**Hand-over note: hotel group visit**

The group buys by tender for its own and its franchised hotels. It wants a self-driving delivery robot that takes room-service orders and toiletries from the lobby to the guest's door, rides the lifts alone and returns to its charger. Night staff can't leave the desk. Volume is 2,000 robots a year.

**Load.** 10 kg, in one closed, locked compartment at least 220 mm wide, 250 deep and 280 high. The loading edge lies 550 to 750 mm above the floor. The compartment opens by itself within 4 s once the guest confirms on the robot, and presses a hand with no more than 30 N when closing. A litre of spilled drink must not reach the electrics. Guests press controls with up to 50 N.

**Size.** At most 550 mm across and 1,100 mm high, so that a seated guest can use it. At most 55 kg empty. In a shared lift it must turn round inside a 600 mm circle.

**Routes.** Carpet, stone, lift sills with 30 mm gaps, and ramps up to 12 degrees. At least 0.8 m/s on the level, and 7 hours between charges. It must stay put on a ramp with its power off, yet staff must be able to push a dead robot away.

**People.** It avoids people and stairs, stops if it touches somebody in its path, has a stop button, and shows from every side that it is working.

**Chargers.** The hotels keep their 24 V docks: two sprung blades, 30 x 5 mm, on the centre line 100 and 130 mm above the floor, lower one negative, standing 10 mm proud, 7 A. They also have hand chargers with a 5.5 x 2.1 mm plug, 3 A.

**Service.** Hotel technicians change batteries and covers with hand tools.

We have our own machining, sheet-metal, welding and assembly shops, and regular suppliers for castings, plastics, rubber, extrusions, springs, coatings, electronics and drives.

---

**1. Ramps set the drive**

At the brief's limit the robot weighs 55 + 10 = 65 kg. On 12 degrees that pulls 133 N downhill. Rolling at 3% adds 19 N, and speeding up at 0.4 m/s² adds 26 N. On two 165 mm wheels this is 178 N x 0.0825 m / 2 = 7.3 N m each. Parked, each wheel must hold 5.5 N m.

I choose hub motors of 8 N m with spring-applied 6 N m brakes. They need no gearbox, and the brakes hold whenever their coils are dead. A hard-wired button releases them on a switched-off robot. My mass budget is 48 kg, so 58 kg laden: 6.5 N m driving and 4.9 N m parked.

**2. Turning in a lift puts the axle in the middle**

With the driven axle 130 mm behind the centre of a 500 mm body, turning sweeps 2 x (250 + 130) = 760 mm. That breaks the 600 mm circle. With the axle through the middle, a round body sweeps only its own 500 mm. Four 63 mm castors carry the ends.

**3. A middle axle must follow the floor**

The castors touch the floor about 146 mm ahead of the axle and 172 mm behind it. At the foot of a 12 degree ramp, rigid driven wheels would hang 146 x 172 x sin 12° / 318 = 16.4 mm in the air. So each wheel sits on a trailing arm that lets it drop 19 mm and rise 16 mm.

- The arm is a 3 mm steel channel on a 10 mm pin, 120 mm ahead of the axle and 36 mm above the floor. Driving therefore changes the tyre load by only 36/120 = 0.3 of its force.
- The spring is soft, 1.6 N/mm, and compressed 37 mm: 59 N. Over levers of 182 and 120 mm this gives 90 N at the tyre. Wheel and arm add about 40 N.
- A stiffer spring would grip better but take load off the castors, which steady the body. I leave them about 210 N.

**4. Weight goes to the bottom**

An 8 mm steel chassis plate carries the arms, castors and a 24 V, 25 Ah battery between the wheels. The base deck is 4 mm steel. The three decks above are 3 mm aluminium, since steel there would add about 5 kg high up. Sixteen lengths of 20 mm aluminium profile join the decks. A dowel beside each one's lower screw stops it turning.

**5. The door must not take corridor space**

The leaf is about 306 mm across. Hinged, it would swing that far toward the guest. Lifted, its 264 mm height would carry its top from 894 to 1,158 mm, above the limit.

So the leaf is part of a cylinder of 197 mm radius that turns 92 degrees behind the body shell. Once open, its inner edge at the sill stands 194 x sin 41° = 127 mm from the centre line, outside the compartment's 122.5 mm.

A gear motor turns the hub through a 15:75 belt, at 2 N m and 36 degrees a second. Two 608 bearings carry the hub, acetal guides steady the leaf's lower edge, and a sprung bolt locks it.

**6. The tub holds a spilled litre**

The liner is one moulded tub, 245 mm wide inside. Its front wall ends 96 mm above its floor, so a litre lies about 13 mm deep. Nylon washers seal its four screws. The payload rests on the cargo deck. Taken as a strip 176 mm wide, less its 10 mm centre hole, over 290 mm, 98 N gives 7,100 / 249 = 29 MPa, which is low for this sheet.

**7. Touch, stairs and visibility**

- The skirt is the widest part, so it is the bumper. It slides 5 mm fore and aft on sprung pins. Four springs of 1.5 N/mm let 15 N close the 2.5 mm gap to a safety edge, which cuts the drives and sets the brakes.
- Five millimetres can't stop a moving robot. A laser scanner, a depth camera tilted 45 degrees and ultrasonic sensors must slow it first.
- Two floor sensors back up the camera at stairs, but only at low speed.
- The scanner, camera, ultrasonic and floor sensors are all on the leading side. The robot travels sensors first, then turns its door to the guest. It reverses only off the dock.
- A light ring runs all round above the skirt.

**8. Power and cables**

Dock strips of 36 x 8 mm lie behind skirt windows of 44 x 10 mm. Dock and hand charger each feed the battery through an ideal diode, so a flat robot still charges. Separate fuses feed drives and logic.

Heavy leads stay in the base, and the motor leads have slack loops at the arms. Leads to the upper decks climb the posts, inside the door's sweep. The main bought parts are motors, castors, battery, driver, computer, sensors, screen, lock, belt and bearings.

**Making, at 2,000 a year**

- Covers, tub, door, guides and light ring: injection moulded. The volume pays for moulds. Walls are mostly 2.5 to 3.5 mm, with draft. Covers are ABS or PC-ABS, the ring opal SAN.
- Plates, arms and brackets: laser-cut and bent, with no stamping dies. Inside bends equal the sheet thickness. Steel plates are tapped; the thin aluminium takes press nuts.
- Posts: sawn profile, tapped M6 at both ends.
- Axle clamps: milled. Hub, pins, sleeve and spring seats: turned.
- Two circuit boards: etched and placed to our layout.

**Assembly**

1. Fit pillars, pivot forks, arms, wheels and castors to the chassis plate.
2. Add battery, fuses, charging contacts, safety edges and belly pan.
3. Set the springs, then press them down with the base deck, which already carries the skirt slides. Add driver, main board, laser and light ring.
4. Add the shelf with the computer, then the cargo deck with the lower shield already on it, the guides and the tub.
5. Fit the top deck with the door drive, then belt, sensor panel, camera and door.
6. Slide the cap into its keyholes and lock it with the side rails.
7. Close the shells, press on the flank strips, plug in the battery and screw on the skirt.

To change the battery, take off both skirt halves (eight screws) and the battery stop (two), then unplug the pack and pull it out on the door side.

**Check against the brief**

- Size: met, 500 mm across of 550 and 970 high of 1,100. Turning circle: met, 500 of 600 mm.
- Mass: met, 48 of 55 kg.
- Load: met, 10 kg. The cargo deck sees 29 MPa, and four castors rated at 300 N each share about 310 N.
- Compartment: met, locked by the sprung bolt, 245 wide (limit 220), at least 280 deep (250), and 319 high (280) under the lamp's screws. The doorway is lower, 230 mm, so tall bottles go in tilted. A box of the full 220 x 250 x 280 mm can't, and the group must be asked whether that will do.
- Loading edge: met, 638 mm, within 550 to 750. The floor lies 96 mm below it.
- Opening: met, 92/36 = 2.6 s plus 0.2 s for the lock, of 4 s.
- Closing force: to be tested. Peak torque gives 4/0.197 = 20 N, without the leaf's momentum.
- Spill: missed at the loading edge. The door itself has no seal. A drink spilled on the loading edge can run down the gap of about 8 mm between tub and shield to the electrics below, so a lip or gutter must lead it away.
- 50 N on the controls: missed. On the stop button it rocks the robot until the arms have the locks described below. Strength is to be tested: the screen's steel straps see about 125 MPa; its screws hold in plastic.
- Speed: met. Travel at 0.9 m/s, against the 0.8 asked, needs 104 rpm of 200.
- Ramps: torque met; grip to be tested. At the foot the springs relax and the tyres need friction of about 0.5. Going down, holding alone asks 118 / (260 - 35) = 0.52, and stopping asks more. The routes include stone, and a hard, smooth tyre can't be relied on for that in the wet, so the tyres are of soft rubber with two grooves, 3 mm wide and deep. Until they have been tried laden on wet stone at 12 degrees, the robot needs steep ramps to be dry and carpeted or non-slip, which the group hasn't been asked yet. If they slip, stiffer springs and low ballast must follow, within the 7 kg that the brief leaves. At the crest the wheels just reach their rubber buffers. Balance on the slope has to be worked out from the laden centre of gravity.
- Parking: brake torque met, 4.9 of 6 N m, with the same need for grip.
- Pushing a dead robot: met while the battery has charge and somebody holds the release button. Missed with a flat battery, which must be charged first. A small reserve battery, charged from the pack, must feed the release button's circuit alone; its size has to be worked out from the brakes' 16 W and the coils of the arm locks described below.
- Lift gaps: to be tested. A castor dips 4 mm crossing 30 mm squarely. Turned along the gap, a 22 mm wheel could drop in, so the castors' wheels are 34 mm wide: they rest on both edges, about 2 mm down. They sweep 49 mm round their pivots, and the belly pan's openings leave them 51 mm.
- 7 hours: to be tested. 600 Wh allows 86 W; electronics, brakes and contactor take about 60 W, which leaves 26 W for driving and the arm locks.
- Touch: to be tested. Only fore and aft contact is sensed. If a glancing touch doesn't shift the skirt, its flanks need safety edges too.
- Stairs, avoiding people, and riding lifts and docking alone: to be tested. The floor sensors look down 64 mm ahead of where the front castors touch. Stopping there from 0.9 m/s takes 0.9² / (2 x 0.064) = 6.3 m/s², and even a friction of 1 gives only 260 / (1.3 x 58) = 3.4, as braking lightens the tyres, so they must look further ahead.
- Stop button: met, but it is on the side away from the door.
- Visibility: met, by the all-round light ring.
- Docks: fit met. The strips lie 3 and 5 mm behind the skirt's face, within the blades' 10 mm. Charging isn't shown: the pack is full at 29 V, and the group must still say what voltage its docks and hand chargers reach. Hand charger: to be tested. Its socket lies 19 mm behind the skirt's face, so the plug's body must pass a 12 mm port.
- Hand-tool service: met, with hex keys and a flat blade for the flank strips.

One more weak spot: I estimate that a push at the cap of about 20 N sideways, or 30 N fore or aft, already lifts castors, so a 50 N press on the stop button rocks the robot. This is still to be tested. Each arm needs a spring-applied lock that keeps it from dropping but lets it rise, so that a rocked robot settles again. It grips only once the robot has stopped and lets go with the wheel brakes, at some cost in running time. Its holding force, its coil and its place on the arm have to be worked out. The whole weight then steadies the standing robot: with castors 140 mm from the centre at worst, tipping takes 471 x 140 / 890 = 74 N at the button. Pressed on the move, the robot still rocks; how far has to be tested.

The model below doesn't yet have the reserve battery, the arm locks, the lip or gutter at the loading edge, or floor sensors that look further ahead. All of these hold up its release.

design.py (build123d, millimetres) builds the pieces and their assembly, and ends with product, the parts list, where each made piece names the folder of its shop programs. Its other words: bodies: what moves as one, the first standing still; joins: how the copies of a body hold; joints: a tree, each at 0 in the pose drawn; after: joints that move first; stops: copies that meet at the end of a range; couples: gears, screws, belts and cables; rolls: how it runs on the floor; springs: their two ends; order: each copy with the way it comes from, and how far; show: about six seconds of the product at work; along: threaded on before the wire is fixed; bends: pressed aside as the other moves; carries: the load of its use; yearly: how many are made in a year; spec: the ratings, loads, sizes and flows of such a product; drives: what moves each axis; tools: tool points with their payload; harnesses: wires and cables with their ends, holds and runs, cut to length. Part 1 of 4:

FILE: design.py
"""Hotel delivery robot: a sprung differential base, a frame of four decks, and a compartment behind a turning door.

The door faces -y and the robot travels toward +y. Bearings round the body are counted from the door's middle toward +x.
"""
from functools import cache
from math import asin, cos, degrees, hypot, pi, radians, sin, sqrt, tan

from build123d import *


SIDES = (1, -1)

# ---- Skin
WALL, THIN_WALL, TALL_WALL = 3, 2.5, 3.5  # the last for the sensor side shell, whose melt runs furthest
SEAM = 0.5  # each cover stops this far short of its seam
DRAFT, SHUT_OFF = 1, 3.5  # the latter on edges along which a mould's halves shut on each other
ROOT_R = 1.3  # where two moulded walls meet
SKIRT_Z, SKIRT_GAP = (40, 214), 1.5  # the skirt floats between the dark rim and the light ring
SKIRT_PROFILE = [(231, 35), (240, 62), (247, 102), (250, 150), (248, 190), (243, 220)]  # radius, height
RING_Z, RING_R = (SKIRT_Z[1] + SKIRT_GAP, 240), (244, 240)
BODY_R, WAIST_Z, FLARE_R, BODY_Z = 208, 600, 2030, (230, 930)  # a cylinder that flares on one arc below the waist
TOP_SLOPE = 9  # cap and shoulders rise away from the door
SHOULDER_Z, CAP_RIM_Z, CAP_TOP_Z = 887, 883, 936  # on the body's axis
# The opening round door and shield, from its tip upward: x, z and radius of its edge, x and z of the crease outside the bevel.
OPENING = [(0, 416, 203, 0, 358), (50, 432, 203, 62, 382), (94, 483, 203, 111, 460), (124, 555, 203, 137, 549), (139, 628, 203, 149, 627),
           (145, 730, 202, 154, 730), (147, 800, 202, 156, 799), (151, 838, 204, 158, 834), (165, 860, 205, 171, 853), (184, 873, 205, 189, 868),
           (194, 890, 205, 198, 888)]
BIB = [(0, 748), (70, 760), (125, 800), (158, 860), (176, 895), (200, 915)]  # x, z of the opening on the sensor side
DOOR_R, DOOR_Z, DOOR_EDGE = 197, (630, 894), 25
DOOR_DRAFT = 0.6  # the leaf leans in for its mould
DOOR_LIP_R, DOOR_HALF, DOOR_TRAVEL = 105, 51, 92
DOOR_TONGUE_T, DOOR_TONGUE_H, DOOR_TONGUE_RAMP = 2, 7, 30  # under the leaf's lower edge
DOOR_FOOT_Z = DOOR_Z[0] - DOOR_TONGUE_H
SHIELD_R, SILL_Z, OVERLAP = 199, 628, 5
SHIELD_LIP_H, SHIELD_LIP_TAPER = 6, 15  # the shield's upper edge is rebated inside for the door's tongue
SHOULDER_SEAM_Z = 629
LAP_T, LAP_H, LAP_W, LAP_XS = 1.5, 6, 9, {1: (162, 188), -1: (175,)}  # tongues that reach up and down behind that seam
CAP_R, CAP_FOOT_Z, CAP_DRAFT, CAP_EDGE = 201.5, 845, 2.5, 10
NOTCH = [(68, -134), (145, -196)]  # the cap's edge over the door, in plan
ARCH_W, ARCH_Z, ARCH_R = 304, 897, 55  # the cap's opening round the door
BEZEL, BEZEL_H, SCREEN_Y = (216, 134), 10, 92
SCREEN_LIT, SCREEN_BODY = (154, 86), (180, 106, 26)
GASKET, GASKET_WINDOW, GASKET_T, GASKET_GAP = (176, 102, 4), (156, 88, 2), 1.5, 1  # between the screen's case and the cap
SCREEN_SEAT = WALL + GASKET_GAP
SCREEN_DEPTH = SCREEN_SEAT + SCREEN_BODY[2]
RING_LIP, GATE_TAB_R, GATE_W = 4, 210, 3
STRIP_W, STRIP_Z, STRIP_GAP = 30, (425, 765), 0.2
PRY_NOTCH = (14, 6, 1.5)  # behind the strip's lower end
PANEL_R = 204
CAMERA_RECESS, CAMERA_RECESS_W = [(210, 914), (179, 883), (210, 816)], 120  # y, z
CAMERA_SLIT, CAMERA_Z, CAMERA_TILT = (84, 8), 891, 45
SONAR_X, SONAR_PITCH, SONAR_Z, SONAR_D = 30, 24, 795, 12
BUTTONS, BUTTON_SEAT_Y, BUTTON_WELL, BUTTON_HOLE = [(-86, 890), (86, 890), (86, 846)], 176, 26, 16.2  # stop, power and brake release
SLOT_Z, SLOT_WALL = (253, 290), [(40, 125), (260, 38)]  # the laser's slot and its back wall in plan
LASER_Y, LASER_WINDOW = 155, 58
CONTACT_ZS, CONTACT_WINDOW, JACK_Z, JACK_PORT = (100, 130), (44, 10), 160, 12  # two strips for the dock, and a socket for the hand charger
CONTACT, CONTACT_SLEEVE_D, CONTACT_SLEEVE_HOLE, JACK_THREAD = (36, 15, 8), 7, 7.1, (8, 1)

# ---- Frame
SHEET, PLATE, BASE_T, LEAD_IN = 2, 3, 4, 1
CHASSIS_Z, CHASSIS_T, CHASSIS_R = 80, 8, 230  # steel below and aluminium above keep the driven wheels loaded on a slope of 12 degrees
CHASSIS_TOP = CHASSIS_Z + CHASSIS_T
PILLAR_L, POST_L, UPPER_POST_L, POST_W = 117, 162, 329, 20
BASE_DECK_Z, BASE_DECK_R = CHASSIS_TOP + PILLAR_L, 235
BASE_TOP = BASE_DECK_Z + BASE_T
SHELF_Z, DECK_R = BASE_TOP + POST_L, 191
SHELF_TOP = SHELF_Z + PLATE
CARGO_DECK_Z = SHELF_TOP + POST_L
CARGO_TOP = CARGO_DECK_Z + PLATE
TOP_DECK_Z, TOP_DECK_R, TOP_DECK_WING_R = CARGO_TOP + UPPER_POST_L, 187, 196
HEAD_Z = TOP_DECK_Z + PLATE


def both(*points):
    """Each point and its mirror image across the robot."""
    return [(s * p[0], *p[1:]) for p in points for s in SIDES]


def grid(centre, dx, dy):
    """The corners of a hole pattern; a pitch of 0 gives a pair."""
    return sorted({(centre[0] + i * dx / 2, centre[1] + j * dy / 2) for i in SIDES for j in SIDES})


def polar(r, bearing, centre=(0, 0)):
    return (centre[0] + r * sin(radians(bearing)), centre[1] - r * cos(radians(bearing)))


PILLARS, LOWER_POSTS = both((135, 148), (140, -105)), both((150, 45), (120, -135))
MIDDLE_POSTS, UPPER_POSTS = both((145, 88), (145, -88)), both((148, 55), (148, -55))
CLEAR = {3: 3.4, 3.5: 3.9, 4: 4.5, 5: 5.5, 6: 6.6}  # clearance holes
PILOT = {3.5: 2.8}  # cored holes for thread-forming screws
CLOSE = {4: 4.2, 6: 6.2}  # close clearance holes, where the screw also locates
DOWEL_D, DOWEL_LS, DOWEL_DRILL, DOWEL_TIGHT, DOWEL_SLIP = 6, (12, 24), 5.8, 5.98, 6.03  # ISO 2338 in reamed holes
DOWEL_SLOT = (7, 6.2)  # the second dowel of a pair stands in a slot that points at the first
POST_SLOT, POST_KEY = 6.2, 9  # a dowel this far from each post's screw stands in its slot, and keeps it from turning
NUT_HOLE = {3: 4.2, 4: 5.4}  # for self-clinching nuts
STANDOFF_HOLE, STANDOFF_L, SHORT_STANDOFF_L = NUT_HOLE[3], 10, 8
RAIL_X, RAIL_W, RAIL_Z, TAB_W, TAB_L, TAB_HOLE = 200, 30, (350, CAP_RIM_Z), 20, 26, 17  # the cap rests on the rails
RAIL_SCREW_ZS = (SHELF_TOP - TAB_HOLE, CARGO_TOP - TAB_HOLE)
SEAM_SCREW_Y, SEAM_SCREW_ZS, SEAM_SEAT_X, SEAM_HOLE, SEAM_WELL = 8, (555, 590, 655, 740), 205.5, 3.9, 8.5
PEG_ZS, PEG_D, PEG_BEAD, PEG_SOCKET = (450, 610, 715), 3.4, 3.6, (3.2, 6, 9, 1.5)  # socket: bore, hole, lip and its height
SHELL_BOSS_X, SHELL_BOSS_Y, SHELL_BOSS_D, SHELL_SOCKET = 60, -192, 7, (6.8, 10, 13, 1.5)
SHELL_BOSSES = both((SHELL_BOSS_X, RAIL_SCREW_ZS[0]))
SHELL_BRACKET_AT, SLOT_SCREW_Z = (178, 56), 271
SHIELD_BOSSES, SHIELD_BOSS_Y = both((60, 515), (35, 460)), -174
SHELL_BRACKET_FEET = [(0, -16), (0, -29)]
HOOP_BEARINGS = (12, 102, 192, 282)
HOOP_R, HOOP_SCREWS = 214.5, [polar(206, a) for a in HOOP_BEARINGS]
RING_SLOT = (6.5, CLEAR[4])  # radial: the light ring stays centred however it shrinks
HOOP_GATES, GATE_RELIEF = both((HOOP_R - WALL / 2, 0)), 10  # the decks are open under the gates of hoop and tub
PAN_Z, PAN_R, PAN_TOWERS, TOWER_D = (22, SKIRT_Z[0] - SKIRT_GAP), 231, [(0, 150), (0, -150), *both((92, 48), (92, -48))], 18
GROMMET = (20, 24, 29, 2)
GROMMET_HOLE = GROMMET[1]
BASE_GROMMETS = [*both((97, 78), (93, -78)), (-97, -165)]
VENTS = [(x, -172) for x in range(12, 100, 12)]
SHELF_GROMMETS = [(-115, 45), (-172, -30), (110, 45), (-105, -95)]
CARGO_GROMMETS, TOP_GROMMETS = [(-172, 30), (-172, -30)], [(-172, 30), (-146, 102)]

# ---- Running gear
WHEEL_D, WHEEL_W, TRACK, BRAKE_R, BRAKE_W = 165, 45, 380, 38, 8
AXLE_Z, AXLE_D, AXLE_FLAT, AXLE_END_X = WHEEL_D / 2, 16, 6.5, 115
ARM_X, ARM_W, ARM_SWING = 137, 54, (-9, 8)  # the wheel drops 19 and rises 16; the foot of a 12 degree ramp asks a drop of 16.5
CLAMP, CLAMP_NOSE, PAD_T, CLAMP_GAP = (40, 50, 40), (30, 8), 12, 0.5
CLAMP_HOLES, CLAMP_THREAD, CLAMP_DOWELS, CLAMP_DOWEL_DEPTH = grid((0, 0), 20, 34), 18, grid((0, 0), 0, 34), 10
CLAMP_Z, ARM_Z = AXLE_Z - AXLE_FLAT + CLAMP_GAP, AXLE_Z - AXLE_FLAT - PAD_T
PIVOT_Y, PIVOT_Z = 120, 36  # near the floor, so that driving and braking change the tyre's load by only 0.3 of their force
PIVOT_D, PIVOT_EAR, BUSH_D, BUSH_FLANGE, LEAST_FLANGE = 10, 10, 12, 1, 14
FORK_W, FORK_L, FORK_HOLES, FORK_DOWELS = ARM_W + 2 * (BUSH_FLANGE + 0.4 + PLATE), 40, grid((0, 0), 28, 24), grid((0, 0), 0, 26)
PIN_PLAY, PIN_HEAD, PIN_L, PIN_GROOVE = 0.05, (14, 2.5), 68, (8, FORK_W + 0.5, 1.05)  # groove: diameter, place, width
SPRING_Y, SPRING_D, SPRING_WIRE, SPRING_COILS, SPRING_FREE = -62, 40, 3, 10, 172  # with the arm's weight, 130 N at each tyre; 210 N stay on the castors
SEAT_D, SEAT_FLANGE, SEAT_SPIGOT, SEAT_TIP_D, SEAT_H = 42, 3, (33, 4), 26, 14
SPRING_Z = ARM_Z + SEAT_FLANGE
SPRING_L = BASE_DECK_Z - SEAT_FLANGE - SPRING_Z
BUFFER_D, BUFFER_H, BUFFER_STUD = 15, 8, 6
CASTORS, CASTOR_D, CASTOR_W, TRAIL, CASTOR_PITCH, CASTOR_PLATE = both((66, 162), (80, -156)), 63, 34, 16, 56, (72, 2.5)  # as far out as the rim allows; the wheels are wider than a lift's gap of 30


def buffer_y(face_z, tip_z, swing):
    """Where a buffer stands, if a level face of the arm meets its tip after this swing."""
    return PIVOT_Y + BUFFER_D / 2 - ((tip_z - PIVOT_Z) * cos(radians(swing)) - face_z + PIVOT_Z) / sin(radians(swing))


DROOP_BUFFERS = both((ARM_X, buffer_y(CLAMP_Z + CLAMP[2] - CLAMP_NOSE[1], CHASSIS_TOP + BUFFER_H, ARM_SWING[0])))
BUMP_BUFFERS = both(*grid((ARM_X, buffer_y(ARM_Z, CHASSIS_Z - BUFFER_H, ARM_SWING[1])), 22, 0))

# ---- Bumper: the skirt slides fore and aft on a sprung pin at each flank, and its ribs press a safety edge on the chassis plate's rim
SKIRT_TRAVEL, EDGE_T, EDGE_HALF, EDGE_GAP = 5, 6, 40, 2.5
SKIRT_RIB_XS, SKIRT_RIB = (45, 120), (1.8, 24)
SKIRT_LUGS, LUG, LUG_PLAY, LUG_RAMP = both(polar(224, 25), polar(224, 56)), (12, 2.8), 0.4, (4, 1.8)
HANGER_X, SKIRT_SEAT_X, SKIRT_SCREW_ZS, SKIRT_LAND = 244.5, 247, (130, 170), 16
SLIDE_BLOCK, SLIDE_BORE, SLIDE_HOLES = (30, FORK_W - 2 * (PLATE + SKIRT_TRAVEL), 20), 10.2, grid((14, 0), 0, 30)
SLIDE_X, SLIDE_Z = 214, BASE_DECK_Z - SLIDE_BLOCK[2] / 2
SKIRT_SPRING_D, SKIRT_SPRING_WIRE, SKIRT_SPRING_COILS, SKIRT_SPRING_FREE, SKIRT_SPRING_L = 14, 1, 3, 21, 13  # four of 1.5 N/mm: 15 N bring the ribs to the edge
SLIDE_POCKET, SLIDE_SEAT_Y = SKIRT_SPRING_D + 0.5, FORK_W / 2 - PLATE - SKIRT_SPRING_L

# ---- Compartment and door drive
TUB_W, TUB_BACK, TUB_FRONT_R, TUB_CORNER, TUB_DRAFT, TUB_MOUTH = 245, 143, 184, 15, 0.6, 240
TUB_GAP, TUB_SPLAY = 1.5, 25  # room under the top deck; the mouth's edges turn outward by this angle
TUB_H, TUB_SCREWS, SEAL_WASHER_T = UPPER_POST_L - TUB_GAP, grid((0, 0), 200, 200), 0.8
TUB_SILL = SILL_Z + 10 - CARGO_TOP  # backs the door against a push
GUIDE_HALF, GUIDE_R, GUIDE_LIP, GUIDE_PLAY, GUIDE_FLARE, GUIDE_SPACER_L = 42.5, 182, (2.5, 10), 1.4, 1.5, 80
GUIDE_FEET, GUIDE_FLAT_X = [polar(184, 90 + s * 38.5) for s in SIDES], RAIL_X - 0.2
BEARING_D, BEARING_BORE, BEARING_W, HUB_BORE = 22, 8, 7, 21.99  # 608 in an M7 bore
HUB_Z, HUB_D, HUB_SEAT, HUB_LIP, HUB_FLANGE = HEAD_Z + 3, 28, 27, (19, 1.5), (50, 4)
SLEEVE = (12, 8.2, HUB_SEAT - 2 * BEARING_W)
HUB_SCREWS = [polar(19.5, a) for a in (60, 180, 300)]
SPINDLE_HEAD, SPINDLE_L, SPINDLE_THREAD = (13, 5.5), 35, 11  # shoulder screw ISO 7379, 8 x 35 with M6
SPACER_RING_T = HUB_Z - HEAD_Z
SPINDLE_WASHER_Z, SPINDLE_WASHER_T = HUB_Z + HUB_SEAT + SPACER_RING_T, 1.6
BELT_PITCH, BELT_W, BELT_T, PULLEY_TEETH, PULLEY_H = 3, 6, 0.8, (15, 75), 10
DOOR_MOTOR_AT, DOOR_MOTOR_D, DOOR_MOTOR_L, BELT_TAKE_UP = (-155, 0), 36, 92, 3
DOOR_MOTOR_HOLES = [polar(14, a) for a in (45, 135, 225, 315)]
CARRIER_Z, SPOKE_W, CARRIER_RIM, CARRIER_SPAN = DOOR_Z[1] - WALL - PLATE, 40, (101, 127), (-52, 36)
DOOR_STOP_H, DOOR_STOP_RS = 20, (108, 120)  # shut, open: the carrier's ends meet them
DOOR_STOP_CORE = (8, 4.3)  # the steel sleeve inside each stop's rubber, and its bore
DOOR_STOPS = [polar(r, end + s * degrees(asin(BUFFER_D / 2 / r))) for r, end, s in zip(DOOR_STOP_RS, (CARRIER_SPAN[0], CARRIER_SPAN[1] + DOOR_TRAVEL), (-1, 1))]
DOOR_SCREWS = [polar(116, a) for a in (-30, -10, 10, 30)]
LOCK_BEARING, LOCK_R, LOCK, LOCK_PITCH, BOLT_W, BOLT_STROKE = -40, 74, (22, 32, 25), 30, 8, 9
SWITCH, SWITCH_PITCH, SWITCH_GRIP, SWITCH_Z = (30, 18, 10), 10, 7, TOP_DECK_Z + SHORT_STANDOFF_L  # 2 under the carrier
SWITCHES = [((-5, -78), 0), ((78, 26), 90)]  # shut, open: place and turn
LAMP_AT, LAMP, LAMP_PITCH = (-102, -12), (14, 120, 5), 110
LAMP_LEAD = (LAMP_AT[0], 30)
CAP_SCREWS, CAP_SPACER_LS = [(-178, -28), *both((63, 163))], (45, 75, 75)
CAP_STUD, CAP_STUD_HEAD, CAP_SLIDE = (5, PLATE + 0.2), (8, 2), 7  # studs under the cap's spacers slide into keyholes of the top deck
CAP_KEY = (8, 5)  # a key under each flank of the cap lies in a notch of the side rail, so that it can't slide back
SCREEN_STRAP_X, SCREEN_STRAP_W = 45, 20
SENSOR_BRACKET_W, SENSOR_BRACKET_Y, SENSOR_BRACKET_Z = 104, (122, 170), 755
PANEL_BOSSES, HEAD_SCREWS, SONAR_EARS = both((36, 845), (14, 765)), both((18, 134)), 28
CAMERA, CAMERA_PITCH, CAMERA_BACK = (90, 25, 25), 45, (166, 912)

# ---- Electrical units: middle, size, pitch of the fixing holes
BATTERY, STRAP_Y, STRAP_W, STRAP_X = (130, 250, 100), 78, 25, 82
BATTERY_Z, BATTERY_PLAY, STOP_SCREWS = CHASSIS_TOP + SHEET, 1, both((30, -170))
FOAM, BATTERY_PAD, FOAM_GAP = (100, 20, 5), (30, 10, 5), 3.5
FUSES = ((-92, -160), (40, 70, 32), (0, 82))
CONTACTOR = ((-40, -178), (48, 34, 40), (60, 0))
CHARGE_DIODES = ((0, 152), (48, 34, 25), (60, 0))
DRIVER = ((0, -95), (132, 97, 31), (142, 70))
COMPUTER = ((15, -45), (130, 120, 48), (142, 90))
ROUTER = ((25, 100), (80, 60, 25), (92, 0))
SPEAKER = ((42, 78), (40, 40, 14), (50, 0))
DROP_SENSORS = [(at, (24, 14, 12), (34, 0)) for at in both((48, 210))]
FAN_AT, FAN, FAN_PITCH = (132, -30), (60, 15), 50
EAR_T, TIE_MOUNT_H = 2, 5
HOLDER_Y, HOLDER, HOLDER_SCREWS, CONTACT_PITCH = 229, (50, 40, 80, 5), both((15, 207)), 24
LASER, LASER_PITCH, LASER_FEET = (50, 35, 42, 70), 40, grid((0, LASER_Y), 68, 40)  # side, base height, head diameter, height
LASER_Z = BASE_DECK_Z + STANDOFF_L + SHEET
BOARD_T, BOARD_INSET = 1.6, 5
MAIN_BOARD, HEAD_BOARD = ((0, 25), (150, 110)), ((-66, 77), (116, 70))


# ---- Helpers
LOW = (Align.CENTER, Align.CENTER, Align.MIN)
HIGH = (Align.CENTER, Align.CENTER, Align.MAX)
FAR = 600  # wider than any cover


def slope(angle):
    return tan(radians(angle))


def sloping(z):
    """The plane through the axis at z that rises away from the door."""
    return Plane((0, 0, z), (1, 0, 0), (0, -sin(radians(TOP_SLOPE)), cos(radians(TOP_SLOPE))))


def facing(y):
    """The upright plane at y, with x and z as its axes; its normal is -y."""
    return Plane.XZ.offset(-y)


def mirrored(half):
    """A whole outline from its right half, which starts on the middle."""
    return [(-p[0], *p[1:]) for p in half[:0:-1]] + list(half)


def outline(plane, points, radius=0):
    with BuildSketch(plane) as sketch:
        with BuildLine():
            turn = sum(a[0] * b[1] - a[1] * b[0] for a, b in zip(points, [*points[1:], points[0]]))
            Polyline(points if turn > 0 else points[::-1], close=True)
        make_face()
        if radius:
            fillet(sketch.vertices(), radius)
    return sketch.sketch


def discs(plane, points, d):
    with BuildSketch(plane) as sketch:
        with Locations(*points):
            Circle(d / 2)
    return sketch.sketch


def pads(plane, points, w, h, radius=0):
    with BuildSketch(plane) as sketch:
        with Locations(*points):
            RectangleRounded(w, h, radius) if radius else Rectangle(w, h)
    return sketch.sketch


def drill(plane, points, d, depth=None):
    """Holes in the piece being built: through all, or to a depth below the plane."""
    extrude(discs(plane, points, d), -(depth or FAR), both=depth is None, mode=Mode.SUBTRACT)


def slot(plane, at, length, width, bearing=0, depth=None):
    """A slot along a bearing in the piece being built: through all, or to a depth below the plane."""
    with BuildSketch(plane, mode=Mode.PRIVATE) as sketch:
        with Locations(at):
            SlotOverall(length, width, rotation=90 + bearing)
    extrude(sketch.sketch, -(depth or FAR), both=depth is None, mode=Mode.SUBTRACT)


def turned(profile):
    """A round piece from its outline as radius and height."""
    with BuildPart() as piece:
        revolve(outline(Plane.XZ, profile), Axis.Z)
    return piece.part


def cored(plane, points, d, depth):
    """Blind holes in a moulding, tapered like their core pins."""
    extrude(discs(plane, points, d), -depth, taper=0.5, mode=Mode.SUBTRACT)


def level(z):
    return Plane.XY.offset(z)


def sector(first, last, r=300):
    """A fan of corners between two bearings."""
    return [(0, 0), *(polar(r, first + (last - first) * k / 4) for k in range(5))]


# ---- Skin: each body is given at an inset, 0 for the outside and one wall for the room
@cache
def barrel(name, inset, bearing=0):
    """The turned shape of skirt or body, over 200 degrees round a bearing."""
    rows = SKIRT_PROFILE if name == "skirt" else [(body_radius(z), z) for z in (BODY_Z[0], WAIST_Z, BODY_Z[1])]
    profile = [(r - inset, z) for r, z in rows]
    with BuildPart() as body:
        with BuildSketch(Plane.XZ.rotated((0, 0, bearing - 190))):
            with BuildLine():
                if name == "skirt":
                    Spline(profile)
                else:
                    TangentArc(profile[1], profile[0], tangent=(0, -1))
                    Line(profile[1:])
                Polyline(profile[-1], (0, profile[-1][1]), (0, profile[0][1]), profile[0])
            make_face()
        revolve(axis=Axis.Z, revolution_arc=200)
    return body.part


def body_radius(z):
    return BODY_R + FLARE_R - sqrt(FLARE_R**2 - max(WAIST_Z - z, 0)**2)


def opening_curve(share, y=None):
    """A line along the bevel: share 0 is the opening's edge and 1 the crease. With y it is laid flat there."""
    half = []
    for x0, z0, r, x1, z1 in OPENING:
        edge, crease = Vector(x0, -sqrt(r**2 - x0**2), z0), Vector(x1, -sqrt(body_radius(z1)**2 - x1**2), z1)
        point = edge + (crease - edge) * share
        half.append((point.X, point.Y if y is None else y, point.Z))
    edge, run = mirrored([row[:2] for row in OPENING]), [0]
    for a, b in zip(edge, edge[1:]):
        run.append(run[-1] + hypot(b[0] - a[0], b[1] - a[1]))
    return Edge.make_spline([Vector(p) for p in mirrored(half)], parameters=run)


def window(curve):
    """The face above a U-shaped curve."""
    a, b, up = curve @ 0, curve @ 1, Vector(0, 0, 100)
    return Face(Wire([curve, Edge.make_line(b, b + up), Edge.make_line(b + up, a + up), Edge.make_line(a + up, a)]))


@cache
def door_side_body(inset):
    bevel = Face.make_surface_from_curves(opening_curve(-0.2 - inset / 30), opening_curve(1.5 + inset / 30))
    with BuildPart() as body:
        add(barrel("body", inset))
        add(Solid.extrude(bevel.moved(Pos(0, inset, 0)), (0, -150, 0)), mode=Mode.SUBTRACT)
    return body.part


@cache
def sensor_side_body(inset):
    (x0, y0), (x1, y1) = SLOT_WALL
    rise = [(y, (y - y0) * slope(DRAFT) + inset) for y in (0, 300)]
    with BuildPart() as recess:
        extrude(outline(Plane.YZ, [*((y, SLOT_Z[0] - d) for y, d in rise), *((y, SLOT_Z[1] + d) for y, d in rise[::-1])]), 300, both=True)
        extrude(outline(Plane.XY, mirrored([(0, 280), (x1, 280), (x1, y1 - inset), (x0, y0 - inset)])), FAR, mode=Mode.INTERSECT)
        fillet(recess.edges().filter_by_position(Axis.Y, 0, y0 + 1).filter_by(Axis.Z, reverse=True), ROOT_R + inset)
        wells = both((SHELL_BRACKET_AT[0], SLOT_SCREW_Z))
        extrude(discs(facing(SHELL_BRACKET_AT[1] + TALL_WALL - inset), wells, 10 + 2 * inset), -25, taper=-DRAFT)
    with BuildPart() as body:
        add(barrel("body", inset, 180))
        add(recess.part, mode=Mode.SUBTRACT)
        if inset == TALL_WALL:
            fillet(body.faces().filter_by(GeomType.TORUS)[0].inner_wires()[0].edges(), ROOT_R)
    return body.part


def half_shell(body, way, wall=WALL):
    """The wall of one body half (way: the sign of its y), with the pads and holes along both seams."""
    pad_x = RAIL_X + PLATE + RAIL_W / 2 * slope(0.6)
    with BuildPart() as lands:
        for z in SEAM_SCREW_ZS:
            extrude(pads(facing(0), both((pad_x + 10, z)), 20, 18), -way * 45, taper=-0.6)
        add(barrel("body", WALL / 2, 90 + 90 * way), mode=Mode.INTERSECT)
    with BuildPart() as shell:
        add(body(0))
        add(body(wall), mode=Mode.SUBTRACT)
        add(lands.part)
        split(bisect_by=Plane((0, way * SEAM, 0), z_dir=(0, way, 0)))
        split(bisect_by=level(RING_Z[1] + SEAM))
        split(bisect_by=sloping(SHOULDER_Z), keep=Keep.BOTTOM)
        screws = [(way * SEAM_SCREW_Y, z) for z in SEAM_SCREW_ZS]  # under the flank strips
        drill(Plane.YZ, screws, SEAM_HOLE)
        for s in SIDES:
            extrude(discs(Plane.YZ.offset(s * SEAM_SEAT_X), screws, SEAM_WELL), s * 10, mode=Mode.SUBTRACT)
        drill(Plane.YZ, [(0, z) for z in PEG_ZS], 5)
    return shell.part


@cache
def door_side_wall():
    with BuildPart() as wall:
        add(half_shell(door_side_body, -1))
        extrude(window(opening_curve(0, y=0)), 300, dir=(0, -1, 0), mode=Mode.SUBTRACT)
    return wall.part


def lapped_wall(way):
    """The door side's wall below (way 1) or above (way -1) the shoulder seam, with its tongues."""
    r, z = BODY_R - WALL - 0.1, SHOULDER_SEAM_Z
    section = [(r - LAP_T, -LAP_H), (r + 1, -LAP_H), (r + 1, -SEAM), (r, -SEAM), (r, LAP_H), (r - LAP_T, LAP_H)]
    with BuildPart() as tongues:
        extrude(pads(facing(0), both(*((x, z) for x in LAP_XS[way])), LAP_W, 3 * LAP_H), 150, taper=-0.6)
        add(turned([(radius, z + way * h) for radius, h in section]), mode=Mode.INTERSECT)
    with BuildPart() as wall:
        add(door_side_wall())
        split(bisect_by=Plane((0, 0, z - way * SEAM), z_dir=(0, 0, -way)))
        add(tongues.part)
    return wall.part


@cache
def make_right_shoulder():
    with BuildPart() as shoulder:
        add(lapped_wall(-1))
        split(bisect_by=Plane.YZ)
        x, z = OPENING[5][3:]
        fillet(shoulder.edges().sort_by_distance((x, -sqrt((BODY_R - WALL)**2 - x**2), z))[0], WALL)  # behind the crease
    return shoulder.part


def make_left_shoulder():
    with BuildPart() as shoulder:
        add(make_right_shoulder())
        mirror(about=Plane.YZ, mode=Mode.REPLACE)
    return shoulder.part


def make_door_side_shell():
    tips = facing(SHELL_BOSS_Y + 2 * PLATE)
    with BuildPart() as posts:  # they push into rubber sockets of the shelf
        extrude(discs(tips, SHELL_BOSSES, SHELL_BOSS_D), 40, taper=-0.6)
        add(barrel("body", WALL / 2), mode=Mode.INTERSECT)
    with BuildPart() as shell:
        add(lapped_wall(1))
        add(posts.part)
        cored(tips, SHELL_BOSSES, SHELL_BOSS_D - WALL, -24)
    return shell.part


def laser_window():
    with BuildPart() as room:
        extrude(pads(facing(LASER_Y + LASER_WINDOW / 2), [(0, SLOT_Z[1] - 45)], LASER_WINDOW, 80), 80, taper=-SHUT_OFF)
    return room.part


def bib_curve(grow=0):
    return Edge.make_spline([Vector(x, 0, z) for x, z in mirrored([(x + grow * x / BIB[-1][0], z - grow) for x, z in BIB])])


def make_sensor_side_shell():
    with BuildPart() as shell:
        add(half_shell(sensor_side_body, 1, TALL_WALL))
        extrude(window(bib_curve()), 300, dir=(0, 1, 0), mode=Mode.SUBTRACT)
        add(laser_window(), mode=Mode.SUBTRACT)
        drill(facing(SHELL_BRACKET_AT[1]), both((SHELL_BRACKET_AT[0], SLOT_SCREW_Z)), CLEAR[4], TALL_WALL)
    return shell.part


def pry_notch():
    width, length, depth = PRY_NOTCH
    with BuildPart() as notch:
        extrude(pads(Plane.YZ.offset(BODY_R), [(0, STRIP_Z[0])], width, 2 * length, 3), 25, taper=DRAFT)
        add(barrel("body", -STRIP_GAP - depth, 90), mode=Mode.INTERSECT)
    return notch.part


def make_flank_strip():
    """Lies over the seam on +x; three beaded pegs push into rubber sockets of the side rail."""
    peg = turned([(0, 0), (1.3, 0), (PEG_BEAD / 2, 1), (PEG_D / 2, 2), (PEG_D / 2 + 0.4, 25), (0, 25)])
    with BuildPart() as strip:
        with BuildSketch(Plane.YZ.offset(RAIL_X)):
            with Locations((0, sum(STRIP_Z) / 2)):
                SlotOverall(STRIP_Z[1] - STRIP_Z[0], STRIP_W, rotation=90)
        extrude(amount=25, taper=DRAFT)
        add(barrel("body", -STRIP_GAP, 90), mode=Mode.SUBTRACT)
        add(pry_notch(), mode=Mode.SUBTRACT)
        add([peg.moved(Plane((RAIL_X - PEG_SOCKET[3], 0, z), z_dir=(1, 0, 0)).location) for z in PEG_ZS])
        add(barrel("body", -STRIP_GAP - THIN_WALL, 90), mode=Mode.INTERSECT)
    return strip.part


@cache
def make_door_side_skirt():
    (run, rise), lug_z = LUG_RAMP, BASE_TOP + LUG_PLAY
    with BuildPart() as inner:  # ramped lugs that glide over the base deck, and ribs that press the safety edge
        for x, y in SKIRT_LUGS:
            extrude(pads(facing(y), [(x, lug_z + LUG[1] / 2)], *LUG), 50, taper=-0.5)
            extrude(outline(Plane.YZ.offset(x), [(y, lug_z + rise), (y - 2 * run, lug_z - rise), (y, lug_z - rise)]), LUG[0], both=True, mode=Mode.SUBTRACT)
        for x in SKIRT_RIB_XS:
            tip = sqrt((CHASSIS_R + EDGE_T)**2 - (x - SKIRT_RIB[0] / 2)**2) + EDGE_GAP
            extrude(pads(facing(-tip), both((x, CHASSIS_Z + CHASSIS_T / 2)), *SKIRT_RIB), 30, taper=-0.6)
        add(barrel("skirt", WALL / 2), mode=Mode.INTERSECT)
    with BuildPart() as lands:  # they lie on the hangers
        land_x = HANGER_X + (FORK_W / 2 - 2 * PLATE) * slope(0.6)
        extrude(pads(facing(-SEAM), both(*((land_x + 10, z) for z in SKIRT_SCREW_ZS)), 20, SKIRT_LAND), 70, taper=-0.6)
        add(drum(SKIRT_SEAT_X + 1), mode=Mode.INTERSECT)
    with BuildPart() as skirt:
        add(barrel("skirt", 0))
        add(barrel("skirt", WALL), mode=Mode.SUBTRACT)
        extrude(pads(facing(-SEAM), [(0, sum(SKIRT_Z) / 2)], FAR, SKIRT_Z[1] - SKIRT_Z[0]), 300, mode=Mode.INTERSECT)
        add(inner.part)
        add(lands.part)
        screws = [(-SEAM_SCREW_Y, z) for z in SKIRT_SCREW_ZS]  # sunk in the flanks, so that a half comes off alone
        for s in SIDES:
            extrude(discs(Plane.YZ.offset(s * SKIRT_SEAT_X), screws, SEAM_WELL), s * 10, mode=Mode.SUBTRACT)
            drill(Plane.YZ.offset(s * SKIRT_SEAT_X), screws, CLEAR[4], s * WALL)
    return skirt.part


def make_sensor_side_skirt():
    """The other half, with two windows for the charging contacts and a port for the hand charger; it is fitted turned round."""
    with BuildPart() as skirt:
        add(make_door_side_skirt())
        with BuildSketch(facing(0)):
            with Locations(*((0, z) for z in CONTACT_ZS)):
                SlotOverall(*CONTACT_WINDOW)
            with Locations((0, JACK_Z)):
                Circle(JACK_PORT / 2)
        extrude(amount=300, mode=Mode.SUBTRACT)
    return skirt.part


def make_light_ring():
    (r0, r1), (z0, z1), t = RING_R, RING_Z, THIN_WALL
    lip = r1 - WALL - 1.5  # centres the shells
    with BuildPart() as ring:
        revolve(outline(Plane.XZ, [(r0, z0), (r1, z1), (lip, z1), (lip - 0.5, z1 + RING_LIP), (lip - 1.8, z1 + RING_LIP), (lip - 2, z1), (HOOP_R - t, z1), (HOOP_R - t, z1 - t),
                                   (r1 - t + 0.4, z1 - t), (r0 - t, z0)]), Axis.Z)
        extrude(discs(level(z1), HOOP_SCREWS, 18), -t)
        with Locations((0, 0, z1 - t)), PolarLocations(GATE_TAB_R, 2):  # tabs for the gates
            Box(t, GATE_W, t + RING_LIP, align=(Align.MIN, Align.CENTER, Align.MIN))
        for at, bearing in zip(HOOP_SCREWS, HOOP_BEARINGS):
            slot(Plane.XY, at, *RING_SLOT, bearing)
    return ring.part


def make_led_hoop():
    height, lean = RING_Z[1] - THIN_WALL - BASE_TOP, 0.3
    with BuildPart() as hoop:
        revolve(outline(Plane.XZ, [(HOOP_R, 0), (HOOP_R - lean, height), (HOOP_R - WALL + lean, height), (HOOP_R - WALL, 0)]), Axis.Z)
        extrude(discs(Plane.XY, HOOP_SCREWS, 13), height, taper=0.6)
        extrude(discs(Plane.XY, HOOP_SCREWS, 7), height, taper=0.6, mode=Mode.SUBTRACT)
        extrude(pads(level(11), [(-HOOP_R, 0)], 12, 10), height, taper=-3, mode=Mode.SUBTRACT)  # for the strip's lead
    return hoop.part


def pan_body(inset):
    z0, z1 = PAN_Z[0] + inset, CHASSIS_Z + 10
    with BuildPart() as body:
        extrude(discs(level(z0), [(0, 0)], 2 * (PAN_R - inset)), z1 - z0, taper=-0.6)
        if inset:
            fillet(body.edges().sort_by(Axis.Z)[0], ROOT_R)
        extrude(discs(level(CHASSIS_Z - THIN_WALL + inset), PAN_TOWERS, TOWER_D - 2 * (THIN_WALL - inset)), -CHASSIS_Z, taper=-2, mode=Mode.SUBTRACT)
        for end, radius in ((0, ROOT_R + THIN_WALL - inset), (-1, ROOT_R + inset)):
            fillet(body.edges().filter_by(lambda e: e.is_closed and e.length < PAN_R).group_by(Axis.Z)[end], radius)
    return body.part


def make_belly_pan():
    """The dark rim under the skirt."""
    with BuildPart() as pan:
        add(pan_body(0))
        add(pan_body(THIN_WALL), mode=Mode.SUBTRACT)
        revolve(pads(Plane.XZ, [(PAN_R, PAN_Z[1] + 50)], 20, 100), Axis.Z, mode=Mode.SUBTRACT)
        with BuildSketch():
            with Locations(*both((TRACK / 2 + 5, 0))):
                RectangleRounded(WHEEL_W + 20, WHEEL_D + 3, 6)
            add(discs(Plane.XY, CASTORS, 2 * TRAIL + CASTOR_D + 7))
            add(discs(Plane.XY, [unit[0] for unit in DROP_SENSORS], 24))
            Circle(PAN_R - 4, mode=Mode.INTERSECT)
        extrude(amount=PAN_Z[1], mode=Mode.SUBTRACT)
        drill(Plane.XY, PAN_TOWERS, CLEAR[5])
    return pan.part


def door_body(inset):
    (z0, z1), r = DOOR_Z, DOOR_R - inset
    with BuildPart() as body:
        extrude(discs(level(z0), [(0, 0)], 2 * r), z1 - inset - z0, taper=DOOR_DRAFT)
        fillet(body.edges().sort_by(Axis.Z)[-1], DOOR_EDGE - inset)
    return body.part


def door_wedge():
    with BuildPart() as wedge:
        extrude(outline(level(DOOR_Z[0]), sector(-DOOR_HALF, DOOR_HALF)), 300, taper=DOOR_DRAFT)
    return wedge.part


def door_tongue():
    """Runs behind the shield's lip, which holds the leaf against a push from inside. Its ends are ramped to enter the guides."""
    r0, r1, lean = DOOR_R - WALL, DOOR_R - WALL + DOOR_TONGUE_T, DOOR_TONGUE_H * slope(DRAFT)
    with BuildPart() as tongue:
        add(turned([(r0, DOOR_Z[0]), (r1, DOOR_Z[0]), (r1 - lean, DOOR_FOOT_Z), (r0 + lean, DOOR_FOOT_Z)]))
        extrude(outline(level(DOOR_Z[0]), sector(-DOOR_HALF, DOOR_HALF)), -DOOR_TONGUE_H, taper=DOOR_TONGUE_RAMP, mode=Mode.INTERSECT)
    return tongue.part


def make_door():
    with BuildPart() as door:
        add(door_body(0))
        add(door_body(WALL), mode=Mode.SUBTRACT)
        add(door_wedge(), mode=Mode.INTERSECT)
        add(door_tongue())
        drill(level(DOOR_Z[1]), [(0, 0)], 2 * DOOR_LIP_R)
        notch = sector(CARRIER_SPAN[1] - 1, DOOR_HALF + 1, DOOR_STOP_RS[1] + BUFFER_D / 2 + 4)  # the lip clears the open stop
        extrude(outline(level(DOOR_Z[1]), notch), -WALL, mode=Mode.SUBTRACT)
        drill(level(DOOR_Z[1]), DOOR_SCREWS, CLEAR[3])  # under the cap
    return door.part


def drum(r):
    with BuildPart() as body:
        Cylinder(r, 1000, align=LOW)
    return body.part


def shield_blank():
    edge = [(x + OVERLAP * x / OPENING[4][0], z - OVERLAP * (z < SILL_Z)) for x, z, *_ in OPENING[:6]]
    with BuildPart() as blank:
        extrude(window(Edge.make_spline([Vector(x, 0, z) for x, z in mirrored(edge)])), 300, dir=(0, -1, 0))
        split(bisect_by=level(SILL_Z), keep=Keep.BOTTOM)
    return blank.part


def make_lower_shield():
    back, lip, z = SHIELD_R - WALL, DOOR_R - WALL + DOOR_TONGUE_T + GUIDE_PLAY, SILL_Z - SHIELD_LIP_H
    with BuildPart() as shield:
        add(shield_blank())
        add(turned([(0, 0), (back, 0), (back, z - SHIELD_LIP_TAPER), (lip, z), (lip, SILL_Z), (0, SILL_Z)]), mode=Mode.SUBTRACT)
        extrude(discs(facing(SHIELD_BOSS_Y), SHIELD_BOSSES, 7), 30, taper=-0.6)
        add(drum(SHIELD_R), mode=Mode.INTERSECT)
        for x, z in SHIELD_BOSSES:
            cored(facing(SHIELD_BOSS_Y), [(x, z)], PILOT[3.5], -SHIELD_BOSS_Y - sqrt(back**2 - x**2))
    return shield.part


def panel_body(inset):
    with BuildPart() as recess:
        extrude(outline(Plane.YZ, [(y - inset * 1.3, z) for y, z in CAMERA_RECESS]), 100, both=True)
        extrude(pads(facing(170), [(0, CAMERA_Z)], CAMERA_RECESS_W + 2 * inset, 200), -50, taper=-5, mode=Mode.INTERSECT)
        fillet(recess.edges().filter_by_position(Axis.Y, 0, PANEL_R), ROOT_R + inset)
    with BuildPart() as well:
        Cone(BUTTON_WELL / 2 + inset, BUTTON_WELL / 2 + inset + 30 * slope(2), 30, align=LOW)
        fillet(well.edges().sort_by(Axis.Z)[0], ROOT_R + inset)
    with BuildPart() as body:
        add(drum(PANEL_R - inset))
        add(recess.part, mode=Mode.SUBTRACT)
        add([well.part.moved(seat(at, Y)) for at in at_y(BUTTONS, BUTTON_SEAT_Y - inset)], mode=Mode.SUBTRACT)
        if inset == WALL:
            fillet([edge for rim in body.faces().sort_by(SortBy.AREA)[-1].inner_wires() for edge in rim.edges()], ROOT_R)
    return body.part


def make_sensor_panel():
    with BuildPart() as posts:
        extrude(discs(facing(SENSOR_BRACKET_Y[1]), PANEL_BOSSES, 7), -40, taper=-0.6)
        add(panel_body(WALL / 2), mode=Mode.INTERSECT)
    with BuildPart() as panel:
        add(panel_body(0))
        add(panel_body(WALL), mode=Mode.SUBTRACT)
        extrude(window(bib_curve(OVERLAP)), 300, dir=(0, 1, 0), mode=Mode.INTERSECT)
        split(bisect_by=sloping(CAP_RIM_Z - SEAM), keep=Keep.BOTTOM)
        add(posts.part)
        cored(facing(SENSOR_BRACKET_Y[1]), PANEL_BOSSES[:2], PILOT[3.5], 23)
        cored(facing(SENSOR_BRACKET_Y[1]), PANEL_BOSSES[2:], PILOT[3.5], 30)
        extrude(pads(facing(0), [(0, CAMERA_Z)], *CAMERA_SLIT, 3), -300, mode=Mode.SUBTRACT)
        drill(facing(0), both(*grid((SONAR_X, SONAR_Z), SONAR_PITCH, 0)), SONAR_D + 0.6)
        drill(facing(0), BUTTONS, BUTTON_HOLE)  # the standard hole for 16 mm panel buttons
    return panel.part


SCREEN_PLANE = Plane(sloping(CAP_TOP_Z).from_local_coords((0, SCREEN_Y, BEZEL_H)), (1, 0, 0), sloping(0).z_dir)
# The screen straps' two bends as y and z; their level ears lie beyond them, under bosses of the cap.
STRAP_BENDS = [tuple(SCREEN_PLANE.from_local_coords((0, s * (SCREEN_BODY[1] / 2 + 1), -SCREEN_DEPTH - FOAM_GAP)))[1:] for s in (-1, 1)]
STRAP_EARS = [(y + s * 19, z) for s, (y, z) in zip((-1, 1), STRAP_BENDS)]


@cache
def cap_body(inset):
    with BuildPart() as bezel:
        extrude(pads(SCREEN_PLANE.offset(-inset), [(0, 0)], BEZEL[0] - 10 - 1.4 * inset, BEZEL[1] - 10 - 1.4 * inset, 12 - 0.7 * inset), -BEZEL_H - 1, taper=-25)
        fillet(bezel.faces().sort_by(Axis(SCREEN_PLANE.origin, SCREEN_PLANE.z_dir))[-1].edges(), 4 - inset)
    with BuildPart() as body:
        with BuildSketch(level(CAP_FOOT_Z)) as plan:
            Circle(CAP_R)
            add(outline(Plane.XY, mirrored([(0, -300), *NOTCH[::-1]])), mode=Mode.SUBTRACT)
            fillet(plan.vertices().filter_by_position(Axis.Y, -300, -100), 22)
            offset(amount=-inset)
        extrude(amount=140, taper=CAP_DRAFT)
        split(bisect_by=sloping(CAP_TOP_Z).offset(-inset), keep=Keep.BOTTOM)
        fillet(body.faces().filter_by(GeomType.PLANE).sort_by(Axis.Z)[-1].edges(), CAP_EDGE - inset)
        add(bezel.part)
        if not inset:
            fillet(body.edges(Select.NEW), ROOT_R)
    return body.part


def cap_trim():
    """What is cut from the cap's lower edge: the sloping rim, which leaves a cheek at each side of the door, and the arch between these."""
    with BuildPart() as trim:
        rim = [(y, CAP_RIM_Z + y * slope(TOP_SLOPE)) for y in (300, -100)]
        extrude(outline(Plane.YZ, [*rim, (-125, CAP_FOOT_Z + 1), (-300, CAP_FOOT_Z + 1), (-300, 700), (300, 700)]), 300, both=True)
        extrude(pads(facing(0), [(0, ARCH_Z - 100)], ARCH_W, 200, ARCH_R), 300)
    return trim.part


def make_cap():
    bosses = [(at, HEAD_Z + length, 9, 5) for at, length in zip(CAP_SCREWS, CAP_SPACER_LS)]  # for the brass inserts
    bosses += [(at, z, 7, PILOT[3.5]) for y, z in STRAP_EARS for at in both((SCREEN_STRAP_X, y))]
    bosses.append(((0, 0), TOP_DECK_Z + SPINDLE_L + SPINDLE_THREAD + SEAM, 7, PILOT[3.5]))  # meets the spindle when a guest leans on the cap
    with BuildPart() as posts:
        for at, z, d, _ in bosses:
            extrude(discs(level(z), [at], d), 40, taper=-0.6)
        add(cap_body(WALL / 2), mode=Mode.INTERSECT)
    with BuildPart() as ledge:  # closes the gap to the shells
        extrude(pads(sloping(CAP_RIM_Z), [(0, 100)], FAR, 320), THIN_WALL)
        add(drum(PANEL_R), mode=Mode.INTERSECT)
        extrude(pads(level(CAP_RIM_Z - CAP_KEY[1]), both((RAIL_X + PLATE / 2, 0)), SHEET, CAP_KEY[0]), CAP_KEY[1] + THIN_WALL / 2, taper=-DRAFT)
    with BuildPart() as cap:
        add(cap_body(0))
        add(cap_trim(), mode=Mode.SUBTRACT)
        add(ledge.part)
        fillet(cap.edges().sort_by_distance(sloping(CAP_RIM_Z).from_local_coords((0, CAP_R, THIN_WALL)))[0], ROOT_R)
        add(cap_body(WALL), mode=Mode.SUBTRACT)
        add(posts.part)
        for at, z, _, hole in bosses:
            floor = CAP_TOP_Z - WALL + at[1] * slope(TOP_SLOPE)
            (cored if hole == PILOT[3.5] else drill)(level(z), [at], hole, z - floor)
        extrude(pads(SCREEN_PLANE.offset(-WALL / 2), [(0, 0)], SCREEN_LIT[0] + 1, SCREEN_LIT[1] + 1.4, 1), 4, dir=(0, 0, 1), both=True, mode=Mode.SUBTRACT)
    return cap.part


# ---- Frame
def bent(plane, points, t):
    """The section of a strip along a middle line, bent with an inside radius of one thickness."""
    line = [Vector(p) for p in points]
    ways = [(b - a).normalized() for a, b in zip(line, line[1:])]
    normals = [Vector(-w.Y, w.X) for w in (ways[0], *ways, ways[-1])]
    mitres = [(a + b) * (t / 2 / (1 + a.dot(b))) for a, b in zip(normals, normals[1:])]
    with BuildSketch(plane) as sketch:
        add(outline(Plane.XY, [tuple(p + m)[:2] for p, m in zip(line, mitres)] + [tuple(p - m)[:2] for p, m in zip(line, mitres)][::-1]))
        for p, m, a, b in zip(line[1:], mitres[1:], ways, ways[1:]):
            inward = m if a.cross(b).Z > 0 else -m
            fillet(sketch.vertices().sort_by_distance(p + inward)[0], t)
            fillet(sketch.vertices().sort_by_distance(p - inward)[0], 2 * t)
    return sketch.sketch


def shifted(points, *origins):
    return [(x + dx, y + dy) for x, y in origins for dx, dy in points]


def feet(*units):
    return [hole for centre, _, pitch in units for hole in grid(centre, *pitch)]


def board_holes(board):
    return grid(board[0], *(size - 2 * BOARD_INSET for size in board[1]))


def post_keys(posts):
    return [(x - POST_KEY if x > 0 else x + POST_KEY, y) for x, y in posts]


CASTOR_SCREWS = shifted(grid((0, 0), CASTOR_PITCH, CASTOR_PITCH), *CASTORS)
FORK_SCREWS, FORK_PINS = (shifted(holes, *both((ARM_X, PIVOT_Y))) for holes in (FORK_HOLES, FORK_DOWELS))
SLIDE_SCREWS = both(*shifted(SLIDE_HOLES, (SLIDE_X, 0)))
STRAP_SCREWS = grid((0, 0), 2 * STRAP_X, 2 * STRAP_Y)
BRACKET_SCREWS = shifted(SHELL_BRACKET_FEET, *both(SHELL_BRACKET_AT))
LOCK_SCREWS = [polar(LOCK_PITCH / 2, LOCK_BEARING + s * 90, polar(LOCK_R, LOCK_BEARING)) for s in SIDES]
SWITCH_SCREWS = [polar(SWITCH_PITCH / 2, turn + a, at) for at, turn in SWITCHES for a in (0, 180)]
SONAR_SCREWS = both(*grid((SONAR_X, SONAR_Z), 0, SONAR_EARS))


def make_chassis_plate():
    with BuildPart() as plate:
        with BuildSketch():
            Circle(CHASSIS_R)
            inner, arm, wheel = STRAP_X - 10, ARM_X - ARM_W / 2 - 4, (TRACK - WHEEL_W) / 2 - 4
            front, rear, clamp = WHEEL_D / 2 + 12, -WHEEL_D / 2 - 8, CLAMP[1] / 2 + 9
            bay = [(inner, -clamp), (inner, clamp), (wheel, clamp), (wheel, front), (260, front), (260, rear), (arm, rear), (arm, -clamp)]
            for s in SIDES:
                add(outline(Plane.XY, [(s * x, y) for x, y in bay], 4), mode=Mode.SUBTRACT)
            add(pads(Plane.XY, [unit[0] for unit in DROP_SENSORS], 18, 10, 3), mode=Mode.SUBTRACT)
        extrude(amount=CHASSIS_T)
        drill(Plane.XY, PILLARS, CLOSE[6])
        drill(Plane.XY, FORK_PINS + post_keys(PILLARS), DOWEL_TIGHT)
        drill(Plane.XY, CASTOR_SCREWS + FORK_SCREWS, 6)
        drill(Plane.XY, PAN_TOWERS + STRAP_SCREWS + STOP_SCREWS + HOLDER_SCREWS, 5)
        drill(Plane.XY, DROOP_BUFFERS + BUMP_BUFFERS + feet(FUSES, CHARGE_DIODES), 4)
        drill(Plane.XY, feet(*DROP_SENSORS), 3)
    return plate.part


def tab(plane, reach, drop, width):
    """Adds a tab that runs out from the deck's edge to reach, and is bent down there."""
    mid = reach - PLATE / 2 * (1 if reach > 0 else -1)
    extrude(bent(plane, [(0.9 * reach, PLATE / 2), (mid, PLATE / 2), (mid, PLATE - drop)], PLATE), width / 2, both=True)

def make_base_deck():
    with BuildPart() as deck:
        Cylinder(BASE_DECK_R, BASE_T, align=LOW)
        extrude(pads(Plane.XY, VENTS, 6, 28, 2), BASE_T, mode=Mode.SUBTRACT)  # air from below
        drill(Plane.XY, BASE_GROMMETS, GROMMET_HOLE)
        drill(Plane.XY, HOOP_GATES, GATE_RELIEF)
        drill(Plane.XY, PILLARS + LOWER_POSTS, CLOSE[6])
        drill(Plane.XY, post_keys(LOWER_POSTS), DOWEL_TIGHT)
        drill(Plane.XY, both((ARM_X, SPRING_Y)), CLEAR[4])
        drill(Plane.XY, board_holes(MAIN_BOARD) + LASER_FEET, STANDOFF_HOLE)
        drill(Plane.XY, HOOP_SCREWS + BRACKET_SCREWS + SLIDE_SCREWS + feet(DRIVER, CONTACTOR), 4)
    return deck.part


def make_shelf():
    with BuildPart() as deck:
        Cylinder(DECK_R, PLATE, align=LOW)
        for s in SIDES:
            tab(Plane.XZ, s * RAIL_X, TAB_L, TAB_W)
            tab(Plane.YZ.offset(s * SHELL_BOSS_X), SHELL_BOSS_Y, TAB_L, TAB_W)
        drill(Plane.YZ, [(0, PLATE - TAB_HOLE)], NUT_HOLE[4])
        drill(Plane.XZ, shifted(SHELL_BOSSES, (0, -SHELF_Z)), SHELL_SOCKET[1])
        drill(Plane.XY, SHELF_GROMMETS, GROMMET_HOLE)
        drill(Plane.XY, [FAN_AT], FAN[0] - 4)
        drill(Plane.XY, LOWER_POSTS + MIDDLE_POSTS, CLOSE[6])
        drill(Plane.XY, post_keys(MIDDLE_POSTS), DOWEL_TIGHT)
        drill(Plane.XY, feet(COMPUTER, ROUTER), NUT_HOLE[4])
        drill(Plane.XY, grid(FAN_AT, FAN_PITCH, FAN_PITCH), NUT_HOLE[3])
    return deck.part


def make_cargo_deck():
    with BuildPart() as deck:
        Cylinder(DECK_R, PLATE, align=LOW)
        split(bisect_by=facing(SHIELD_BOSS_Y + 3 * PLATE), keep=Keep.BOTTOM)
        for s in SIDES:
            tab(Plane.XZ, s * RAIL_X, TAB_L, TAB_W)
        tab(Plane.YZ, SHIELD_BOSS_Y, CARGO_TOP - SHIELD_BOSSES[-1][1] + 10, 2 * SHIELD_BOSSES[0][0] + 20)  # carries the lower shield
        drill(Plane.YZ, [(0, PLATE - TAB_HOLE)], NUT_HOLE[4])
        drill(Plane.XZ, shifted(SHIELD_BOSSES, (0, -CARGO_DECK_Z)), CLEAR[3.5])
        drill(Plane.XY, CARGO_GROMMETS, GROMMET_HOLE)
        drill(Plane.XY, [(0, 0)], GATE_RELIEF)
        drill(Plane.XY, MIDDLE_POSTS + UPPER_POSTS, CLOSE[6])
        drill(Plane.XY, post_keys(UPPER_POSTS), DOWEL_TIGHT)
        drill(Plane.XY, TUB_SCREWS + both(*GUIDE_FEET), NUT_HOLE[4])
    return deck.part


def make_top_deck():
    """The compartment's roof. It is wider where the door doesn't pass."""
    with BuildPart() as deck:
        with BuildSketch():
            Circle(TOP_DECK_WING_R)
            add(outline(Plane.XY, sector(DOOR_HALF + DOOR_TRAVEL + 7, 353 - DOOR_HALF)), mode=Mode.INTERSECT)
            Circle(TOP_DECK_R)
            add(pads(Plane.XY, [(0, SENSOR_BRACKET_Y[1] + 51)], FAR, 100), mode=Mode.SUBTRACT)
            add(pads(Plane.XY, [(0, SENSOR_BRACKET_Y[1] + 45)], SENSOR_BRACKET_W + 4, 100, 2), mode=Mode.SUBTRACT)
        extrude(amount=PLATE)
        drill(Plane.XY, [(0, 0)], BEARING_BORE + 0.2)
        with BuildSketch():  # the motor slides to tension the belt
            with Locations(DOOR_MOTOR_AT):
                SlotCenterToCenter(BELT_TAKE_UP, 16.4)
                with Locations(*DOOR_MOTOR_HOLES):
                    SlotCenterToCenter(BELT_TAKE_UP, CLEAR[3])
        extrude(amount=PLATE, mode=Mode.SUBTRACT)
        drill(Plane.XY, [LAMP_LEAD], 10)
        drill(Plane.XY, TOP_GROMMETS, GROMMET_HOLE)
        drill(Plane.XY, UPPER_POSTS, CLOSE[6])
        with BuildSketch():  # keyholes for the cap
            with Locations(*shifted(CAP_SCREWS, (0, -CAP_SLIDE / 2))):
                SlotCenterToCenter(CAP_SLIDE, CAP_STUD[0] + 0.4, rotation=90)
            add(discs(Plane.XY, shifted(CAP_SCREWS, (0, -CAP_SLIDE)), CAP_STUD_HEAD[0] + 1))
        extrude(amount=PLATE, mode=Mode.SUBTRACT)
        drill(Plane.XY, board_holes(HEAD_BOARD) + SWITCH_SCREWS, STANDOFF_HOLE)
        drill(Plane.XY, HEAD_SCREWS + DOOR_STOPS, NUT_HOLE[4])
        drill(Plane.XY, LOCK_SCREWS + feet(SPEAKER) + grid(LAMP_AT, 0, LAMP_PITCH), NUT_HOLE[3])
    return deck.part


def post_section():
    """The corners of the 20 x 20 profile with four slots of 6."""
    h = POST_W / 2
    side = [(-h + 0.6, h), (-POST_SLOT / 2, h), (-POST_SLOT / 2, h - 1.8), (-5.4, h - 1.8), (-5.4, h - 3.3), (-3.2, 4.5)]
    side += [(-x, y) for x, y in side[::-1]]
    return [turned for turn in (lambda x, y: (x, y), lambda x, y: (y, -x), lambda x, y: (-x, -y), lambda x, y: (-y, x)) for turned in (turn(*p) for p in side)]


POST_BORE, POST_THREAD = 5, 16


def post(length):
    with BuildPart() as bar:
        extrude(outline(Plane.XY, post_section()), length)
        drill(Plane.XY, [(0, 0)], POST_BORE)
        drill(Plane.XY, [(0, 0)], 6, -POST_THREAD)
        drill(level(length), [(0, 0)], 6, POST_THREAD)
    return bar.part


def make_pillar():
    return post(PILLAR_L)


def make_post():
    return post(POST_L)


def make_upper_post():
    return post(UPPER_POST_L)


def make_side_rail():
    top = [(y, RAIL_Z[1] + y * slope(TOP_SLOPE)) for y in (-RAIL_W / 2, RAIL_W / 2)]
    with BuildPart() as rail:
        extrude(outline(Plane.YZ, both((RAIL_W / 2, RAIL_Z[0])) + top, 3), PLATE)
        extrude(pads(Plane.YZ, [(0, CAP_RIM_Z)], CAP_KEY[0] + 0.6, 2 * CAP_KEY[1] + 3, 1), PLATE, mode=Mode.SUBTRACT)
        drill(Plane.YZ, [(0, z) for z in RAIL_SCREW_ZS], CLEAR[4])
        drill(Plane.YZ, [(0, z) for z in PEG_ZS], PEG_SOCKET[1])
        drill(Plane.YZ, both(*((SEAM_SCREW_Y, z) for z in SEAM_SCREW_ZS)), 3)
    return rail.part


def make_shell_bracket():
    top = SLOT_SCREW_Z - BASE_TOP
    with BuildPart() as bracket:
        extrude(bent(Plane.YZ, [(-37, SHEET / 2), (-SHEET / 2, SHEET / 2), (-SHEET / 2, top + 9)], SHEET), TAB_W / 2, both=True)
        drill(Plane.XY, SHELL_BRACKET_FEET, CLEAR[4])
        drill(Plane.XZ, [(0, top)], NUT_HOLE[4])
    return bracket.part


def make_battery_tray():
    end = (BATTERY[1] + BATTERY_PLAY + SHEET) / 2
    with BuildPart() as tray:
        extrude(bent(Plane.YZ, [(-BATTERY[1] / 2, SHEET / 2), (end, SHEET / 2), (end, 25)], SHEET), BATTERY[0] / 2, both=True)
        extrude(pads(Plane.XY, grid((0, 0), 0, 2 * STRAP_Y), 2 * STRAP_X + 20, STRAP_W, 3), SHEET)
        drill(Plane.XY, STRAP_SCREWS, CLEAR[5])
    return tray.part


def make_battery_stop():
    """With this angle off, the battery slides out on the door side."""
    end = -(BATTERY[1] + BATTERY_PLAY + SHEET) / 2
    with BuildPart() as stop:
        extrude(bent(Plane.YZ, [(STOP_SCREWS[0][1] - 10, SHEET / 2), (end, SHEET / 2), (end, 25)], SHEET), BATTERY[0] / 2 - 10, both=True)
        drill(Plane.XY, STOP_SCREWS, CLEAR[5])
    return stop.part
